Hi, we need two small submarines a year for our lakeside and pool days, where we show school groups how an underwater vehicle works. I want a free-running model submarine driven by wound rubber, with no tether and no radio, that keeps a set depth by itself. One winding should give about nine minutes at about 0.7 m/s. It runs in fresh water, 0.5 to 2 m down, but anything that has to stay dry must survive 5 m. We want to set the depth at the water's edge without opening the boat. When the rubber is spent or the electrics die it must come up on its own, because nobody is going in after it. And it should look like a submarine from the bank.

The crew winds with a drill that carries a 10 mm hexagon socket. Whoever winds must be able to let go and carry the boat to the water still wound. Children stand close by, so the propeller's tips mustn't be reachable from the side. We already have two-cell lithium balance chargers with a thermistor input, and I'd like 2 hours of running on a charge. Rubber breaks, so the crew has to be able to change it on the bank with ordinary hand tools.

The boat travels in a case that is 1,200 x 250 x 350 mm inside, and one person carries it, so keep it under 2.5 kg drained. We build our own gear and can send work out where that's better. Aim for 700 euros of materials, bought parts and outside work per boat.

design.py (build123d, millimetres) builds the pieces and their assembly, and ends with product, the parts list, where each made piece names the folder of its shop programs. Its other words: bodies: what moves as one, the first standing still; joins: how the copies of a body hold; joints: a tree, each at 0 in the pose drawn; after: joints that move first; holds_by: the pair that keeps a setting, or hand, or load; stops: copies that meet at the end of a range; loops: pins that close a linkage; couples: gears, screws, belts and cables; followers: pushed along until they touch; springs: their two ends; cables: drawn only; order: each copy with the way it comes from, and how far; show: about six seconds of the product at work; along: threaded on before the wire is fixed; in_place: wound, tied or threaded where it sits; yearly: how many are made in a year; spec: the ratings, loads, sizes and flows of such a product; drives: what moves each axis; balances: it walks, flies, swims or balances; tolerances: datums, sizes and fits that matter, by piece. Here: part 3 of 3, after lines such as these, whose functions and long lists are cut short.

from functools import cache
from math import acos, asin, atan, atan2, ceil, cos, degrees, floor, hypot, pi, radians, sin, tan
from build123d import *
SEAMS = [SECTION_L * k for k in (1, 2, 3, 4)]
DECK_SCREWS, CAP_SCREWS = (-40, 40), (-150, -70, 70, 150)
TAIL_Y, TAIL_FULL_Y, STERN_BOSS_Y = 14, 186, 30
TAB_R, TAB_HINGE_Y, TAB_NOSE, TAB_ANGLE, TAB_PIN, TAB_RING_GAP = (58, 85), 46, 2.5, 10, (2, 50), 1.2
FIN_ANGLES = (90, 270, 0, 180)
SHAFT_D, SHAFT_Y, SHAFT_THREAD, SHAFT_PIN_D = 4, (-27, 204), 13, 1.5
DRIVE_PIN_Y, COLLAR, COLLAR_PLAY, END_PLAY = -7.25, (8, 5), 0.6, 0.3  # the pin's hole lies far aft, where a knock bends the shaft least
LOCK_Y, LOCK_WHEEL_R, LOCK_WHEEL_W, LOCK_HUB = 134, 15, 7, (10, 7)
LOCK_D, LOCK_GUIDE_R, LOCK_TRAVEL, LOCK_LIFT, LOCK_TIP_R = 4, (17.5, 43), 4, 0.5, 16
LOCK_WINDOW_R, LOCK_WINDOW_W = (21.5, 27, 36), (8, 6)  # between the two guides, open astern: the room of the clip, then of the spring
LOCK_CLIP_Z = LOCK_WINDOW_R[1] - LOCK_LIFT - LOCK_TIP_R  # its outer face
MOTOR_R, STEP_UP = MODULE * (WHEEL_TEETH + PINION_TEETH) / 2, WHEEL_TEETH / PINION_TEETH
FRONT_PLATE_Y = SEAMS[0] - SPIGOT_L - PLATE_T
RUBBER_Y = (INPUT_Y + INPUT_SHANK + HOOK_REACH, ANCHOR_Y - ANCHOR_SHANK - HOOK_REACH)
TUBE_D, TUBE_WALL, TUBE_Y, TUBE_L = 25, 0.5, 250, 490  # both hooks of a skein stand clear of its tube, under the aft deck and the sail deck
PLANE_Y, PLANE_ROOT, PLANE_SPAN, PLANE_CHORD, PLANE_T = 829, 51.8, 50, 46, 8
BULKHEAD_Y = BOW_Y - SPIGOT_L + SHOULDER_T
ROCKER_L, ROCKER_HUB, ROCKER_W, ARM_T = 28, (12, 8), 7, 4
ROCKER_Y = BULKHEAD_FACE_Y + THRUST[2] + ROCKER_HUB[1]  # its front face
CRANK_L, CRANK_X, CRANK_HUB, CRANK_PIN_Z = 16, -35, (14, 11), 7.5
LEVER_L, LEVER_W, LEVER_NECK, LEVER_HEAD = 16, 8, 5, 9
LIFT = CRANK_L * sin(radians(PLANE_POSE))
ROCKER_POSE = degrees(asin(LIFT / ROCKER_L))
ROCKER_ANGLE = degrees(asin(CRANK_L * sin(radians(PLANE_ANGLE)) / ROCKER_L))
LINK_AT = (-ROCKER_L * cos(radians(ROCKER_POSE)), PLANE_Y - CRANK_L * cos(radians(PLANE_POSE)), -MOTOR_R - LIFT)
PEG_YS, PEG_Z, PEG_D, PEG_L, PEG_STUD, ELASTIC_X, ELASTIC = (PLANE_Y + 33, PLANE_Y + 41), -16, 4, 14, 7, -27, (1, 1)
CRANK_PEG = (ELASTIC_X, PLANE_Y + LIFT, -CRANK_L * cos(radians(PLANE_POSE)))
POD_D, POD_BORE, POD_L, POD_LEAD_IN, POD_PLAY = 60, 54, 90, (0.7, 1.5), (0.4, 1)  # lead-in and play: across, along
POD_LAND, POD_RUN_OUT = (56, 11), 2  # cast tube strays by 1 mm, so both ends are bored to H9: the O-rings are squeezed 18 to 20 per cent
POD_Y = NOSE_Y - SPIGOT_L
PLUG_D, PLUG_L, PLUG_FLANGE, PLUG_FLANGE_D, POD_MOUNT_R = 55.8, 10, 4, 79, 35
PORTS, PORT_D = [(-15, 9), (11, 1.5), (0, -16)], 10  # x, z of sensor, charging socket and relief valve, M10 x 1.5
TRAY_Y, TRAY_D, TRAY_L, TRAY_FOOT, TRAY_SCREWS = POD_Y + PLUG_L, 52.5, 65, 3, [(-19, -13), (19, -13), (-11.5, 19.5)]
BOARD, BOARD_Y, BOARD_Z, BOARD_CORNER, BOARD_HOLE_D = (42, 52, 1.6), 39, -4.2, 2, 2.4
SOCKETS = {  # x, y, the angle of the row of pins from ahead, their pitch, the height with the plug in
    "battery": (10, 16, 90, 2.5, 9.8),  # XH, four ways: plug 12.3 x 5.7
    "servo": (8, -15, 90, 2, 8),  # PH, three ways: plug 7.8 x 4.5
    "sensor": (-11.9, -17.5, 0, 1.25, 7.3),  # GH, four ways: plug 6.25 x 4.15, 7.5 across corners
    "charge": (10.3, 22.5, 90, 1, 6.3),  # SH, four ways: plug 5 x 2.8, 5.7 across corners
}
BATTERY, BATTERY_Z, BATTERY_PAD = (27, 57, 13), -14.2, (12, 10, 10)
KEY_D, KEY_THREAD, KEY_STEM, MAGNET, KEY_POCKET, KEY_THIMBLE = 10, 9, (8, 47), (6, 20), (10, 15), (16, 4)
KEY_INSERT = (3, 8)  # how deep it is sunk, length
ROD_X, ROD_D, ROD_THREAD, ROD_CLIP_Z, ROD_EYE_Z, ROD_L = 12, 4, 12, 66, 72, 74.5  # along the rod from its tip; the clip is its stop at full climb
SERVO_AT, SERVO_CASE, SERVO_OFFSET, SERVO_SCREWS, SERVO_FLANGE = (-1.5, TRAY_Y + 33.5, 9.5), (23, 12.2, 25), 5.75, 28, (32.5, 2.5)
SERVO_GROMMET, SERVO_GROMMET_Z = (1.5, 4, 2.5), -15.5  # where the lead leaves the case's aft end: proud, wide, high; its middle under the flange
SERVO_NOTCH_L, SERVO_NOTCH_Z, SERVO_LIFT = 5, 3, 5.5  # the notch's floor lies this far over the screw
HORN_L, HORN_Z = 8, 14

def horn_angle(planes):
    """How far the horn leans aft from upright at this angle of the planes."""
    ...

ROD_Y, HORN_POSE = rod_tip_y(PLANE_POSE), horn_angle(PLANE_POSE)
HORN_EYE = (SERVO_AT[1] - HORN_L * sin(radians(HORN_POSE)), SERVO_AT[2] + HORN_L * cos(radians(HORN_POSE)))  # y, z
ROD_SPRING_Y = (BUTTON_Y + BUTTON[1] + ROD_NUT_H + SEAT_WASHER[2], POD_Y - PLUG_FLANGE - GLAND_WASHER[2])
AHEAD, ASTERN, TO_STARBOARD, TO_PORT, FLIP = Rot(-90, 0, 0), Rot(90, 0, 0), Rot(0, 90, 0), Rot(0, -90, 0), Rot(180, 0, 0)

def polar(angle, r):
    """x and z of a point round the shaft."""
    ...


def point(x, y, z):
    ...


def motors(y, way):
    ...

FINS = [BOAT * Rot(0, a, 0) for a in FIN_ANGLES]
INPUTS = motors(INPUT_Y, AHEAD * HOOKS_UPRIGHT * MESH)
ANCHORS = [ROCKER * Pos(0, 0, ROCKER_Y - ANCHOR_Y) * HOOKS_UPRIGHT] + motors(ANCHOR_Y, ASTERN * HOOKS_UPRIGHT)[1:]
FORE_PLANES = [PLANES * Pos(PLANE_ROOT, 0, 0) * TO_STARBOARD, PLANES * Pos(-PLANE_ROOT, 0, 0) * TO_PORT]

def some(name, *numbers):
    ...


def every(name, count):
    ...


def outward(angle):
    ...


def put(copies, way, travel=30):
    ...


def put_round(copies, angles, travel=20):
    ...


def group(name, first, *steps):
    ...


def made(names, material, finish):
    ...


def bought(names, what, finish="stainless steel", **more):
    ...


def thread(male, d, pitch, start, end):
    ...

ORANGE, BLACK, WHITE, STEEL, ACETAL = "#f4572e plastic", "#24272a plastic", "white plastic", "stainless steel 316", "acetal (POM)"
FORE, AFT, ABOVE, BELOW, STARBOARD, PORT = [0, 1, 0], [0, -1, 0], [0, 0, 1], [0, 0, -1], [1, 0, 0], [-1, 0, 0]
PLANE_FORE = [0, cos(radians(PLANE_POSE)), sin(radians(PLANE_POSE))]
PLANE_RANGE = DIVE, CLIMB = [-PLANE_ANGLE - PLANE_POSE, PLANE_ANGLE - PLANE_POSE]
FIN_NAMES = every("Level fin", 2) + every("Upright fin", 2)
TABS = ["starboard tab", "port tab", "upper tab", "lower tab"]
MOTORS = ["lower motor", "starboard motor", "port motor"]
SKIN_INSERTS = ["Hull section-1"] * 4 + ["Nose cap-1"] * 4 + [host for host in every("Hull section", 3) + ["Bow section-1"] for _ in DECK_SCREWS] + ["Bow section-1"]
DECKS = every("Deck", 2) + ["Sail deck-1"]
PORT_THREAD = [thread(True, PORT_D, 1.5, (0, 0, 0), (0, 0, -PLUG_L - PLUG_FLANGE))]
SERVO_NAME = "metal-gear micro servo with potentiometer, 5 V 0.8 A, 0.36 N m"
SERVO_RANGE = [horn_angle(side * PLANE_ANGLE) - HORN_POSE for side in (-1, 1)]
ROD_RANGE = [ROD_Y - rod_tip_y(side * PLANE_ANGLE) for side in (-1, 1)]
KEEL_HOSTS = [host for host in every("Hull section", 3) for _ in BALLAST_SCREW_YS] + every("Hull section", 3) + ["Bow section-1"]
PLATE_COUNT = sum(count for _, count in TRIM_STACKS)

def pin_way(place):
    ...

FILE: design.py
def lead(socket, d, colours, way):
    """The cores of a lead: side by side along the way, then down through its plug to the pins of its socket."""
    x, y, angle, pitch, high = SOCKETS[socket]
    cores = []
    for k, colour in enumerate(colours):
        dx, dz = polar(360 * k / len(colours), 0.7 * d)
        aside, ahead = polar(angle, pitch * (k - (len(colours) - 1) / 2))
        pin = (x + aside, TRAY_Y + BOARD_Y + y + ahead)
        through = [["hull", point(*(Vector(p) + (Vector(0, dx, dz) if toward[0] else Vector(dx, dz, 0) if toward[2] else Vector(dx, 0, dz)))), toward] for p, toward in way]
        cores.append({"d": d, "finish": f"{colour} plastic", "through": through + [["hull", point(*pin, BOARD_Z + BOARD[2] + above), BELOW] for above in (high, 0)]})
    return cores


(SENSOR_X, SENSOR_Z), (CHARGE_X, CHARGE_Z), _ = PORTS
SERVO_LEAD_X, SERVO_LEAD_Y = SERVO_AT[0] + SERVO_GROMMET_Z, SERVO_AT[1] - SERVO_OFFSET - SERVO_GROMMET[0]
SERVO_WAY = [  # through the notch in the servo's cheek
    ((SERVO_LEAD_X, SERVO_LEAD_Y, SERVO_AT[2]), AFT), ((SERVO_LEAD_X, TRAY_Y + 22, 14), ABOVE), ((-11, TRAY_Y + 24.5, 18.5), STARBOARD), ((0, TRAY_Y + 24.5, 18.5), STARBOARD), ((5.5, TRAY_Y + 23, 13), BELOW)]
SENSOR_WAY = [((SENSOR_X, TRAY_Y, SENSOR_Z), FORE), ((SENSOR_X, TRAY_Y + 11, 11), FORE)]
CHARGE_WAY = [((CHARGE_X, TRAY_Y, CHARGE_Z), FORE), ((17, TRAY_Y + 16, 6), FORE), ((19.5, TRAY_Y + 55, 8), FORE), ((15, TRAY_Y + 61.5, 10), PORT)]
BATTERY_WAY = [((11, TRAY_Y + TRAY_FOOT + BATTERY[1], BATTERY_Z), FORE), ((11, TRAY_Y + 67.5, -7), ABOVE), ((11, TRAY_Y + 67.5, 9), ABOVE), ((10, TRAY_Y + 60, 17), AFT)]

product = {
    "name": "Rubber-driven autonomous model submarine (underwater robot)",
    "yearly": 2,
    "pieces": {
        # ASA is hardly heavier than water, which leaves the foam's lift for ballast
        **made(["Hull section", "Bow section", "Nose cap", "Tail cone", "Guard ring"], "ASA", ORANGE),
        **made(["Tail deck", "Deck", "Sail deck", "Bow deck", "Sail", "Vent cap", "Level fin", "Upright fin", "Trim tab", "Skid", "Fore plane"], "ASA", BLACK),
        **made(["Rocker", "Crank", "Lever", "Hook bar", "Tray"], "PETG", BLACK),
        **made(["Propeller", "Spinner", "Lock wheel"], "PA12", BLACK),
        **made("Foam block", "foam", "#7fb4dc plastic"),  # extruded polystyrene board of 40 kg/m3
        **made(["Ballast strip", "Trim plate", "Propeller shaft", "Plane shaft", "Input hook", "Front hook", "Link", "Pushrod", "Lock pin", "Elastic peg"], STEEL, "stainless steel"),
        **made("Servo link", "phosphor bronze", "bronze"),
        **made(["Lock spring", "Pushrod spring"], "stainless steel 304", "stainless steel"),
        **made(["Bush", "Stern bush", "Gear wheel", "Aft plug", "Front plug", "Pushrod button"], ACETAL, WHITE),
        **made("Pinion", "brass C360", "brass"),
        **made("Spacer", "aluminium 6061-T6", "anodised aluminium"),
        **made(["Rear plate", "Front plate", "Bulkhead"], "phenolic laminate", "#7a4a26 plastic"),  # the cotton-based kind, which may run wet
        **made("Guide tube", "PETG", "clear"),
        **made("Pod tube", "acrylic", "clear"),
        **made("Magnet key", "PVC", BLACK),
        **made("Depth board", "FR4", "green"),
        **bought("Mast", "carbon rod 3 x 100", BLACK, material="carbon fibre", grams=1.1),
        **bought("Rubber motor", "rubber motor: braided skein of natural rubber strip, 1 m, 50 g, 900 turns, 0.2 N m", "#c9a46a rubber", material="rubber NR", grams=50),
        **bought("Return elastic", "rubber band 1 x 1, 30 long laid flat", "#c9a46a rubber", material="rubber NR", grams=0.1),
        **bought("Hook sleeve", "silicone tube 4 x 5", "white rubber", material="silicone", grams=0.2),
        **bought("Link keeper", "push-on silicone keeper for a 1.5 mm pushrod", "white rubber", material="silicone", grams=0.02),
        **bought("Servo link keeper", "push-on silicone keeper for a 2 mm pushrod", "white rubber", material="silicone", grams=0.02),
        **bought("Thrust race", "stainless thrust ball bearing F4-9M", material="stainless steel 420", grams=0.7),
        **bought("Thrust washer", "stainless thrust ball bearing F4-9M", material="stainless steel 420", grams=0.4),
        **bought("Shaft collar", "stainless wheel collar 4 x 8 x 5, tapped M3", material=STEEL, grams=1.4,
                 threads=[thread(False, 3, 0.5, (COLLAR[0] / 2, 0, COLLAR[1] / 2), (SHAFT_D / 2, 0, COLLAR[1] / 2))]),
        **bought("Servo case", SERVO_NAME, "#2a3f8f plastic", material="ABS", grams=15),
        **bought("Servo output", SERVO_NAME, WHITE, material="PA6", grams=1),
        **bought("Pressure sensor", "sealed absolute pressure sensor 0-2 bar, MS5837-02BA, I2C, 3.3 V, M10, lead with JST GH plug", "anodised aluminium", material="aluminium 6061-T6", grams=7, threads=PORT_THREAD),
        **bought("Charging socket", "sealed four-pole panel socket M10 with screw cap, IP68 to 10 m, 1 A, lead with JST SH plug", "black plastic", material="PA6-GF30", grams=6, threads=PORT_THREAD),
        **bought("Relief valve", "pressure relief valve M10 with a plug for venting and leak tests, opens at 0.7 bar", "anodised aluminium", material="aluminium 6061-T6", grams=7, threads=PORT_THREAD),
        **bought("Battery", "lithium polymer battery 7.4 V 0.45 Ah with protection circuit, cell tap and thermistor, lead with JST XH plug", "#30343c plastic", grams=30),
        **bought("Battery pad", "self-adhesive foam pad 12 x 10 x 14", "black foam", material="foam", grams=0.2),
        **bought("Magnet", f"MAGNET {MAGNET[0]}x{MAGNET[1]}"),
        **bought("Keel screw", "ISO10642 M3x10"),
        **bought(["Skin screw", "Trim screw"], "ISO7380 M3x6"),
        **bought("Deck screw", "ISO7380 M3x6", "black stainless steel"),
        **bought(["Spacer screw", "Pod screw"], "ISO4762 M3x8"),
        **bought(["Sail screw", "Gearbox screw", "Bulkhead screw", "Bar screw", "Tray screw"], "ISO4762 M3x10"),
        **bought("Servo screw", "TAPPING 2.2x9.5"),
        **bought("Board screw", "TAPPING 2.2x6.5"),
        **bought(["Skin insert", "Sail insert", "Keel insert", "Gearbox insert", "Bulkhead insert", "Bar insert", "Peg insert", "Pod insert"], "INSERT M3x4", "brass"),
        **bought("Spinner insert", "INSERT M4x4", "brass"),
        **bought("Key insert", f"INSERT M{KEY_D}x{KEY_INSERT[1]}", "brass"),
        **bought("Collar screw", "ISO4026 M3x3"),  # with thread lock
        **bought(["Hook nut", "Propeller nut"], "ISO10511 M4"),
        **bought("Pushrod nut", "ISO4035 M3"),
        **bought("Seat washer", "ISO7089 M3"),
        **bought("Gland washer", "ISO7089 M4"),
        **bought(["Lock clip", "Pushrod clip"], "DIN6799 3.2"),
        **bought("Fin pin", "ISO2338 2x20"),
        **bought("Tab pin", "ISO2338 2x50"),
        **bought("Drive pin", "ISO2338 1.5x12"),
        **bought(["Shaft pin", "Plane pin"], "coiled spring pin ISO 8750 1.5 x 8", material="stainless spring steel 301"),
        **bought(["Hook pin", "Crank pin", "Lock cross pin"], "coiled spring pin ISO 8750 1.5 x 12", material="stainless spring steel 301"),
        **bought("Stop pin", "ISO2338 3x16"),
        **bought("Tab O-ring", "ORING 2x1.5", "black rubber", material="rubber EPDM"),
        **bought("Gland O-ring", "ORING 4x1.5", "black rubber", material="rubber EPDM"),
        **bought("Spinner O-ring", "ORING 12x1.5", "black rubber", material="rubber EPDM"),
        **bought("Pod O-ring", "ORING 52x2.5", "black rubber", material="rubber EPDM"),
        **bought("Port O-ring", "ORING 11x1.5", "black rubber", material="rubber EPDM"),
    },
    "bodies": {
        "hull": ["Hull section-1"],
        "propeller": ["Propeller-1", "Propeller shaft-1", "Propeller nut-1", "Spinner-1", "Spinner insert-1", "Spinner O-ring-1", "Drive pin-1", "Thrust washer-5", "Shaft collar-1", "Collar screw-1", "Lock wheel-1", "Pinion-1", *every("Shaft pin", 2)],
        **{motor: [f"{name}-{k}" for name in ("Input hook", "Gear wheel", "Hook pin", "Hook sleeve", "Hook nut", "Thrust washer")] for k, motor in enumerate(MOTORS, 1)},
        "rocker": ["Rocker-1", "Front hook-1", "Hook pin-4", "Hook sleeve-4", "Hook nut-4", "Thrust washer-4"],
        "link": ["Link-1", *every("Link keeper", 2)],
        "planes": ["Plane shaft-1", "Crank-1", "Lever-1", *every("Fore plane", 2), *every("Stop pin", 2), *every("Plane pin", 2), *every("Crank pin", 2)],
        "servo horn": ["Servo output-1"],
        "servo link": ["Servo link-1", *every("Servo link keeper", 2)],
        "pushrod": ["Pushrod-1", "Pushrod clip-1", "Pushrod button-1", "Pushrod nut-1", "Seat washer-1"],
        "lock": ["Lock pin-1", "Lock clip-1", "Lock cross pin-1"],
        **{tab: [f"Trim tab-{k}"] for k, tab in enumerate(TABS, 1)},
    },

    "joins": [
        ["Hull section-1", "Hull section-2", "glue"], ["Hull section-2", "Hull section-3", "glue"], ["Hull section-3", "Bow section-1", "glue"],
        *[[tube_copy, section, "glue"] for tube_copy in every("Guide tube", 3) for section in some("Hull section", 2, 3)],
        # the knurled inserts are melted in, and keepers and sleeves are stretched on
        *[[copy, host, "press"] for copy, host in zip(every("Skin insert", 17), SKIN_INSERTS)],
        *[[copy, host, "press"] for name, count, host in (("Sail insert", 2, "Sail-1"), ("Gearbox insert", 3, "Hull section-1"), ("Bulkhead insert", 3, "Bow section-1"), ("Bar insert", 1, "Hook bar-1"), ("Peg insert", 2, "Hook bar-1"),
                                                          ("Pod insert", 3, "Nose cap-1"), ("Key insert", 1, "Nose cap-1"), ("Spinner insert", 1, "Spinner-1"), ("Link keeper", 2, "Link-1"),
                                                          ("Servo link keeper", 2, "Servo link-1"), ("Stern bush", 1, "Tail cone-1"), ("Lock cross pin", 1, "Lock pin-1")) for copy in every(name, count)],
        *[[copy, host, "press"] for copy, host in zip(every("Keel insert", 10), KEEL_HOSTS)],
        *[[copy, host, "press"] for copy, host in zip(every("Plane pin", 2) + every("Crank pin", 2), every("Fore plane", 2) + ["Crank-1", "Lever-1"])],
        *[[copy, host, "press"] for copy, host in zip(every("Bush", 10), ["Front plate-1"] * 3 + ["Rear plate-1"] * 3 + ["Bulkhead-1"] + ["Bow section-1"] * 2 + ["Front plate-1"])],
        *[[copy, host, "press"] for copy, host in zip(every("Hook pin", 6), every("Gear wheel", 3) + ["Rocker-1"] + ["Hook bar-1"] * 2)],
        *[[copy, host, "press"] for copy, host in zip(every("Hook sleeve", 6), every("Input hook", 3) + every("Front hook", 3))],
        ["Shaft pin-1", "Lock wheel-1", "press"], ["Shaft pin-2", "Pinion-1", "press"],
        *[[copy, fin, "glue"] for name in ("Tab pin", "Fin pin") for copy, fin in zip(every(name, 4), FIN_NAMES)],
        *[[f"Stop pin-{k}", f"Fore plane-{k}", "glue"] for k in (1, 2)],
        *[["Tail cone-1", fin, "glue"] for fin in FIN_NAMES],
        *[["Guard ring-1", fin, "glue"] for fin in FIN_NAMES],
        ["Skid-1", "Upright fin-2", "glue"], ["Mast-1", "Sail-1", "glue"], ["Vent cap-1", "Deck-2", "glue"], ["Battery pad-1", "Battery-1", "glue"], ["Magnet-1", "Magnet key-1", "glue"],
        *[[f"Foam block-{k + 1}", DECKS[k // 2], "glue"] for k in range(6)],
    ],
    "joints": [
        {"name": "propeller", "type": "hinge", "on": "hull", "moves": "propeller", "at": point(0, TAIL_Y, 0), "axis": FORE},
        *[{"name": motor, "type": "hinge", "on": "hull", "moves": motor, "at": list(place.position), "axis": FORE} for motor, place in zip(MOTORS, motors(FRONT_PLATE_Y, AHEAD))],
        {"name": "planes", "type": "hinge", "on": "hull", "moves": "planes", "at": point(0, PLANE_Y, 0), "axis": STARBOARD, "range": PLANE_RANGE},
        {"name": "rocker", "type": "hinge", "on": "hull", "moves": "rocker", "at": point(0, BULKHEAD_Y, -MOTOR_R), "axis": FORE, "range": [floor(ROCKER_POSE - ROCKER_ANGLE), ceil(ROCKER_POSE + ROCKER_ANGLE)]},
        # the link's legs tilt up to 4 degrees in wide holes; there is no ball
        {"name": "link", "type": "ball", "on": "rocker", "moves": "link", "at": point(LINK_AT[0], ROCKER_Y - ARM_T / 2, LINK_AT[2]), "axis": FORE},
        {"name": "servo", "type": "hinge", "on": "hull", "moves": "servo horn", "at": point(*SERVO_AT), "axis": STARBOARD, "range": SERVO_RANGE},
        {"name": "servo link", "type": "hinge", "on": "servo horn", "moves": "servo link", "at": point(SERVO_AT[0] + HORN_Z - 1, *HORN_EYE), "axis": STARBOARD},
        {"name": "pushrod", "type": "slide", "on": "hull", "moves": "pushrod", "at": point(ROD_X, POD_Y + PLUG_FLANGE, LEVER_L), "axis": AFT, "range": ROD_RANGE},
        {"name": "launch lock", "type": "turn-slide", "on": "hull", "moves": "lock", "at": point(0, LOCK_Y, -LOCK_WINDOW_R[0]), "axis": ABOVE, "range": [-LOCK_LIFT, LOCK_TRAVEL],
         "after": {"launch lock.turn": 90}, "holds_by": ["Lock cross pin-1", "Tail cone-1"]},
        *[{"name": tab, "type": "hinge", "on": "hull", "moves": tab, "at": list((place * Pos(0, TAB_HINGE_Y, sum(TAB_R) / 2)).position), "axis": outward(angle), "range": [-TAB_ANGLE, TAB_ANGLE],
           "holds_by": [f"Tab O-ring-{k}", f"Trim tab-{k}"]} for k, (tab, place, angle) in enumerate(zip(TABS, FINS, FIN_ANGLES), 1)],
    ],
    "stops": [
        {"joint": "planes", "at": DIVE, "between": ["Stop pin-1", "Bow section-1"]},
        {"joint": "planes", "at": CLIMB, "between": ["Stop pin-2", "Bow section-1"]},
        {"joint": "pushrod", "at": ROD_RANGE[1], "between": ["Pushrod clip-1", "Aft plug-1"]},
        {"joint": "launch lock.slide", "at": -LOCK_LIFT, "between": ["Lock clip-1", "Tail cone-1"]},
        {"joint": "launch lock.slide", "at": LOCK_TRAVEL, "between": ["Lock cross pin-1", "Tail cone-1"]},
        *[{"joint": tab, "at": side * TAB_ANGLE, "between": [f"Trim tab-{k}", fin]} for k, (tab, fin) in enumerate(zip(TABS, FIN_NAMES), 1) for side in (-1, 1)],
    ],
    "loops": [
        {"between": ["link", "planes"], "at": point(CRANK_X + ARM_T / 2, LINK_AT[1], -LIFT), "axis": STARBOARD},
        {"between": ["servo link", "pushrod"], "at": point(ROD_X, ROD_Y + ROD_EYE_Z, LEVER_L), "axis": STARBOARD},
    ],
    "followers": [{"joint": "planes", "between": ["Lever-1", "Pushrod button-1"], "toward": -1}],  # while the rubber is wound; below 0.012 N m the elastic lifts the lever off
    "couples": [
        {"follows": "propeller", "drive": "starboard motor", "ratio": -STEP_UP, "between": ["Pinion-1", "Gear wheel-2"]},
        *[{"follows": MOTORS[k - 1], "drive": "propeller", "ratio": -1 / STEP_UP, "between": [f"Gear wheel-{k}", "Pinion-1"]} for k in (1, 3)],
    ],
    "springs": [
        # the skeins pull between their hooks, but it is their twist that drives the boat
        *[{"copy": f"Rubber motor-{k}", "from": [motor, list(rear.position)], "to": [anchor, list(front.position)]}
          for k, (motor, anchor, rear, front) in enumerate(zip(MOTORS, ("rocker", "hull", "hull"), motors(RUBBER_Y[0], AHEAD), motors(RUBBER_Y[1], AHEAD)), 1)],
        {"copy": "Return elastic-1", "from": ["planes", point(*CRANK_PEG)], "to": ["hull", point(ELASTIC_X, PEG_YS[0], PEG_Z)]},
        {"copy": "Pushrod spring-1", "from": ["pushrod", point(ROD_X, ROD_SPRING_Y[0], LEVER_L)], "to": ["hull", point(ROD_X, ROD_SPRING_Y[1], LEVER_L)]},
        {"copy": "Lock spring-1", "from": ["lock", point(0, LOCK_Y, -LOCK_TIP_R - LOCK_CLIP_Z)], "to": ["hull", point(0, LOCK_Y, -LOCK_WINDOW_R[2])]},
    ],
    "drives": [
        # at the horn, which turns 43 degrees for the planes' 20: it holds 0.1 N m against the pushrod's spring; no controller moves the propeller
        {"joint": "servo", "by": ["Servo case-1", "Servo output-1"], "rated": 0.12, "peak": 0.36, "speed": 400},
    ],
    # Supply: battery 7.4 V 0.45 Ah -> J1 -> 1.1 A fuse, diode and a MOSFET that the reed switch turns on; 3 s after the magnet key is taken out it cuts all, and the planes go to climb.
    # 5 V, 0.8 A (LM1117): servo with its potentiometer, 0.2 A holding and 0.8 A stalled, pulses from the controller, by J3 and its own three-core lead. No lead leaves the pod.
    # 3.3 V, 20 mA (MCP1700): controller, lamp, and the pressure sensor on I2C by J2 and a four-core lead.
    # Charging: the socket is the pack's balance connector. Plus, cell tap, thermistor (10 k) and minus run socket -> four-core lead -> J4 -> J1, plus and tap each through a 0.5 A fuse, with no diode.
    # A 2S balance charger with a thermistor input, which stays ashore like the winder, gives 0.3 A, ends at 4.2 V a cell and stops outside 0 to 45 C; a fuse drops about 10 mV at the end of the charge.
    # The nose is off and the relief valve's plug out meanwhile, so the pod is open to the air. Afloat, the socket's cap keeps its contacts dry.
    # The depth is set by dipping the key into the nose, once for each half metre, before it is screwed home. A capacitor keeps the supply on between dips,
    # the controller reads the reed on a pin of its own, and the lamp blinks the count back; the controller's program is left out
    # The rubber motors take no current; the launch lock is their brake.
    "cables": [
        *lead("servo", 1, ("brown", "red", "orange"), SERVO_WAY),
        *lead("sensor", 0.9, ("red", "green", "white", "black"), SENSOR_WAY),
        *lead("battery", 1.1, ("red", "blue", "yellow", "black"), BATTERY_WAY),
        *lead("charge", 0.8, ("red", "blue", "yellow", "black"), CHARGE_WAY),
    ],
    "order": [
        {"put": ["Hull section-1"]},
        *put_round(some("Skin insert", 1, 2, 3, 4, 9, 10), CAP_SCREWS + DECK_SCREWS), put(every("Gearbox insert", 3), AFT), put(some("Keel insert", 1, 2, 7), BELOW),
        group("middle", "Hull section-2", *put_round(some("Skin insert", 11, 12), DECK_SCREWS), put(some("Keel insert", 3, 4, 8), BELOW)), put("@middle", FORE),
        group("forward", "Hull section-3", *put_round(some("Skin insert", 13, 14), DECK_SCREWS), put(some("Keel insert", 5, 6, 9), BELOW)), put("@forward", FORE),
        put(every("Guide tube", 3), AFT, TUBE_Y + TUBE_L - SEAMS[0] + 20),

        group("bow", "Bow section-1", *put_round(some("Skin insert", 15, 16, 17), DECK_SCREWS + (0,)), *put_round(some("Bush", 8, 9), (90, 270)),
              put(every("Bulkhead insert", 3), AFT), put("Keel insert-10", BELOW),
              group("bulkhead", "Bulkhead-1", put("Bush-7", AFT),
                    group("bar", "Hook bar-1", put("Bar insert-1", AFT), put(every("Peg insert", 2), STARBOARD), put("Elastic peg-1", PORT)),
                    put("@bar", FORE), put("Bar screw-1", AFT), put(every("Front hook", 3), AFT), *[{"put": [f"Hook sleeve-{k + 3}"], "along": f"Front hook-{k}"} for k in (1, 2, 3)],
                    put(["Thrust race-4", "Thrust washer-4"], FORE, 100), put("Rocker-1", FORE, 20), put("Hook pin-4", [-v for v in pin_way(ANCHORS[0])]), put(some("Hook pin", 5, 6), ABOVE),
                    put("Hook nut-4", FORE), put("Hook nut-5", FORE), {"put": ["Hook nut-6"], "path": [[0, 7.5, 0], [-30, 0, 0]]},
                    {"put": ["Link-1"], "path": [[0, 11, 0], [-30, 0, 0]]}, {"put": ["Link keeper-1"], "path": [[0, -3, 0], [-20, 0, 0]]},
                    put("Crank-1", PORT), put("Link keeper-2", PORT)),
              put("@bulkhead", FORE, 140), put(every("Bulkhead screw", 3), FORE, 110),
              put("Plane shaft-1", STARBOARD, 140), {"put": ["Lever-1"], "path": [[0, -10 * PLANE_FORE[2], 10 * PLANE_FORE[1]], [0, 90, 0]]}, put(every("Crank pin", 2), PLANE_FORE, 80),
              *[step for k, way in ((1, STARBOARD), (2, PORT)) for step in (
                  group(f"plane {k}", f"Fore plane-{k}", put(f"Stop pin-{k}", [-v for v in way])), put(f"@plane {k}", way, 40), put(f"Plane pin-{k}", pin_way(FORE_PLANES[1])))],
              {"put": ["Return elastic-1"], "in_place": "opened"}),
        put("@bow", FORE, 45),

        group("front plate", "Front plate-1", put(some("Bush", 1, 2, 3, 10), AFT), put(every("Spacer", 3), AFT), put(some("Spacer screw", 1, 2, 3), FORE),
              put(every("Input hook", 3), FORE, 50), *[{"put": [f"Hook sleeve-{k}"], "along": f"Input hook-{k}"} for k in (1, 2, 3)], put(every("Gear wheel", 3), AFT, 40),
              *[put(f"Hook pin-{k}", [side * v for v in pin_way(INPUTS[0])]) for k, side in ((1, 1), (2, -1), (3, -1))],
              group("rear plate", "Rear plate-1", put(some("Bush", 4, 5, 6), FORE)), put("@rear plate", AFT), put(some("Spacer screw", 4, 5, 6), AFT),
              *[put([f"Thrust race-{k}", f"Thrust washer-{k}"], AFT) for k in (1, 2, 3)], put(some("Hook nut", 1, 2, 3), AFT)),
        put("@front plate", AFT, 40), put(every("Gearbox screw", 3), AFT, 45),

        group("tail", "Tail cone-1", put("Stern bush-1", AFT),
              *[step for k, (fin, angle) in enumerate(zip(FIN_NAMES, FIN_ANGLES), 1) for step in (
                  group(f"fin {k}", fin, put(f"Trim tab-{k}", AFT, 40), put(f"Tab O-ring-{k}", AFT, 40), put(f"Tab pin-{k}", outward(angle), 55)), put(f"@fin {k}", outward(angle), 40))],
              put(every("Fin pin", 3), FORE, 140), {"put": ["Fin pin-4"], "path": [[0, 33, 0], [0, 0, 5], [0, 110, 0]]}, put("Skid-1", BELOW), put("Guard ring-1", AFT),
              {"put": ["Lock spring-1"], "path": [[9, 0, 0], [0, 0, 10], [0, 80, 0]]}, group("lock", "Lock pin-1", put("Lock cross pin-1", STARBOARD)), put("@lock", BELOW, 45),
              {"put": ["Lock clip-1"], "path": [[9, 0, 0], [0, 80, 0]]},
              group("shaft", "Propeller shaft-1", put("Pinion-1", FORE), put("Lock wheel-1", AFT, 170), put(every("Shaft pin", 2), STARBOARD), put("Shaft collar-1", AFT, 70), put("Collar screw-1", STARBOARD)),
              put("@shaft", FORE, 250), put(["Thrust race-5", "Thrust washer-5"], AFT, 45), {"put": ["Drive pin-1"], "path": [[15, 0, 0], [0, -45, 0]]},
              put("Propeller-1", AFT, 45), put("Propeller nut-1", AFT), put("Spinner O-ring-1", AFT),
              group("spinner", "Spinner-1", put("Spinner insert-1", FORE)), put("@spinner", AFT)),
        # the wheels are still free and the tail's hatch open while the pinion goes into mesh
        put("@tail", AFT, 60), *put_round(some("Skin screw", 1, 2, 3, 4), CAP_SCREWS),
        # each skein is drawn through its tube with a wire and hooked on from above; it is changed so too, with only the aft deck and the sail deck off
        {"put": every("Rubber motor", 3), "in_place": "threaded"},

        group("nose", "Nose cap-1", *put_round(some("Skin insert", 5, 6, 7, 8), CAP_SCREWS), put(every("Pod insert", 3), AFT), put("Key insert-1", FORE),
              # the leads of sensor, charging socket and servo go ahead of them, plug first, through ports, tray and window; all are plugged in before the tube goes on
              group("pod", "Aft plug-1", put("Pod O-ring-1", FORE),
                    *[step for k, fitting in enumerate(("Pressure sensor-1", "Charging socket-1", "Relief valve-1"), 1) for step in (
                        group(f"port {k}", fitting, put(f"Port O-ring-{k}", FORE)), put(f"@port {k}", AFT))],
                    group("pushrod", "Pushrod-1", put("Pushrod clip-1", PORT)), put("@pushrod", FORE, 80),
                    *[put(copy, AFT, 65) for copy in ("Gland O-ring-1", "Gland washer-1", "Pushrod spring-1", "Seat washer-1", "Pushrod nut-1", "Pushrod button-1")],
                    put("Tray-1", FORE), put(every("Tray screw", 3), FORE, 75), put("Depth board-1", FORE, 60), put(every("Board screw", 4), ABOVE),
                    {"put": ["Servo case-1", "Servo output-1"], "path": [[0, 0, SERVO_LIFT], [50, 0, 0]]}, put(every("Servo screw", 2), STARBOARD), put("Servo link-1", STARBOARD),
                    *[{"put": [copy], "path": [[-2.2, 0, 0], [0, 0, 20]]} for copy in every("Servo link keeper", 2)],
                    put("Battery-1", FORE, 70), put("Battery pad-1", FORE), put("Pod tube-1", FORE, 100),
                    group("front plug", "Front plug-1", put("Pod O-ring-2", AFT)), put("@front plug", FORE)),
              put("@pod", AFT, 110), put(every("Pod screw", 3), AFT)),
        put("@nose", FORE, 80), *put_round(some("Skin screw", 5, 6, 7, 8), CAP_SCREWS),

        put("Bow deck-1", ABOVE), put("Deck screw-7", ABOVE),
        group("sail deck", "Sail deck-1", group("sail", "Sail-1", put(every("Sail insert", 2), BELOW), put("Mast-1", ABOVE, 45)), put("@sail", ABOVE), put(every("Sail screw", 2), BELOW, 40),
              put(some("Foam block", 5, 6), BELOW)),
        put("@sail deck", ABOVE, 40), *put_round(some("Deck screw", 5, 6), DECK_SCREWS),
        group("middle deck", "Deck-2", put("Vent cap-1", ABOVE), put(some("Foam block", 3, 4), BELOW)), put("@middle deck", ABOVE, 40), *put_round(some("Deck screw", 3, 4), DECK_SCREWS),
        group("aft deck", "Deck-1", put(some("Foam block", 1, 2), BELOW)), put("@aft deck", ABOVE, 40), *put_round(some("Deck screw", 1, 2), DECK_SCREWS),
        put("Tail deck-1", ABOVE, 80), *put_round(some("Skin screw", 9, 10), DECK_SCREWS),
        group("key", "Magnet key-1", put("Magnet-1", AFT)), put("@key", FORE, 55),
        # the plates are chosen afloat, once the prints have soaked for an hour and the boat has been rocked until no more air comes
        put(every("Ballast strip", 3), BELOW), put(every("Keel screw", 6), BELOW), *[put(copy, BELOW) for copy in every("Trim plate", PLATE_COUNT)], put(every("Trim screw", 4), BELOW),
    ],
    "show": [
        {"move": {"servo": SERVO_RANGE[1], "launch lock.turn": 90}, "seconds": 0.3},
        {"move": {"launch lock.slide": LOCK_TRAVEL}, "seconds": 0.3},
        {"move": {"starboard tab": 8, "port tab": 8, "upper tab": 6, "lower tab": -6}, "seconds": 0.6},
        {"move": {"launch lock.slide": 0}, "seconds": 0.3},
        {"move": {"launch lock.turn": 0, "starboard motor": -30}, "seconds": 0.3, "steady": True},
        {"move": {"starboard motor": -180, "servo": SERVO_RANGE[0]}, "seconds": 1.5, "steady": True},
        {"move": {"starboard motor": -330, "servo": horn_angle(0) - HORN_POSE}, "seconds": 1.5, "steady": True},
        {"move": {"starboard motor": -450, "servo": SERVO_RANGE[1]}, "seconds": 1.5},
    ],
    "tolerances": {"Pod tube": {"features": [{"at": [POD_LAND[0] / 2, 0, z], "size": "H9", "ra": 1.6} for z in (POD_LAND[1] / 2, POD_L - POD_LAND[1] / 2)]}},
    "balances": True,  # it swims
    "spec": {
        "grams": 1950,  # estimated; printed solid and trimmed, this one weighs 2200 drained, 13 per cent more
        "volts": 7.4, "watts": 1.2, "run_hours": 2, "depth_m": 5,
        # Three skeins give 45 N mm each on average and 200 fully wound, for 900 turns: stepped up 1:4, 28 N mm at the propeller, about 400 rpm and 0.7 m/s for nine minutes.
        # The figures below are the run's means, and the travel is that of one turn of a skein
        "work": [{"drive": "starboard motor", "by": "spring", "out": "propeller", "travel": 1440, "newtons": 28, "rated": 3 * 45}],
        "loads": [{"on": f"Input hook-{k}", "newtons": 67, "way": FORE} for k in (1, 2, 3)] + [{"on": f"Front hook-{k}", "newtons": 67, "way": AFT} for k in (1, 2, 3)] + [{"joint": "rocker", "newton_metres": 0.2}],
    },
}
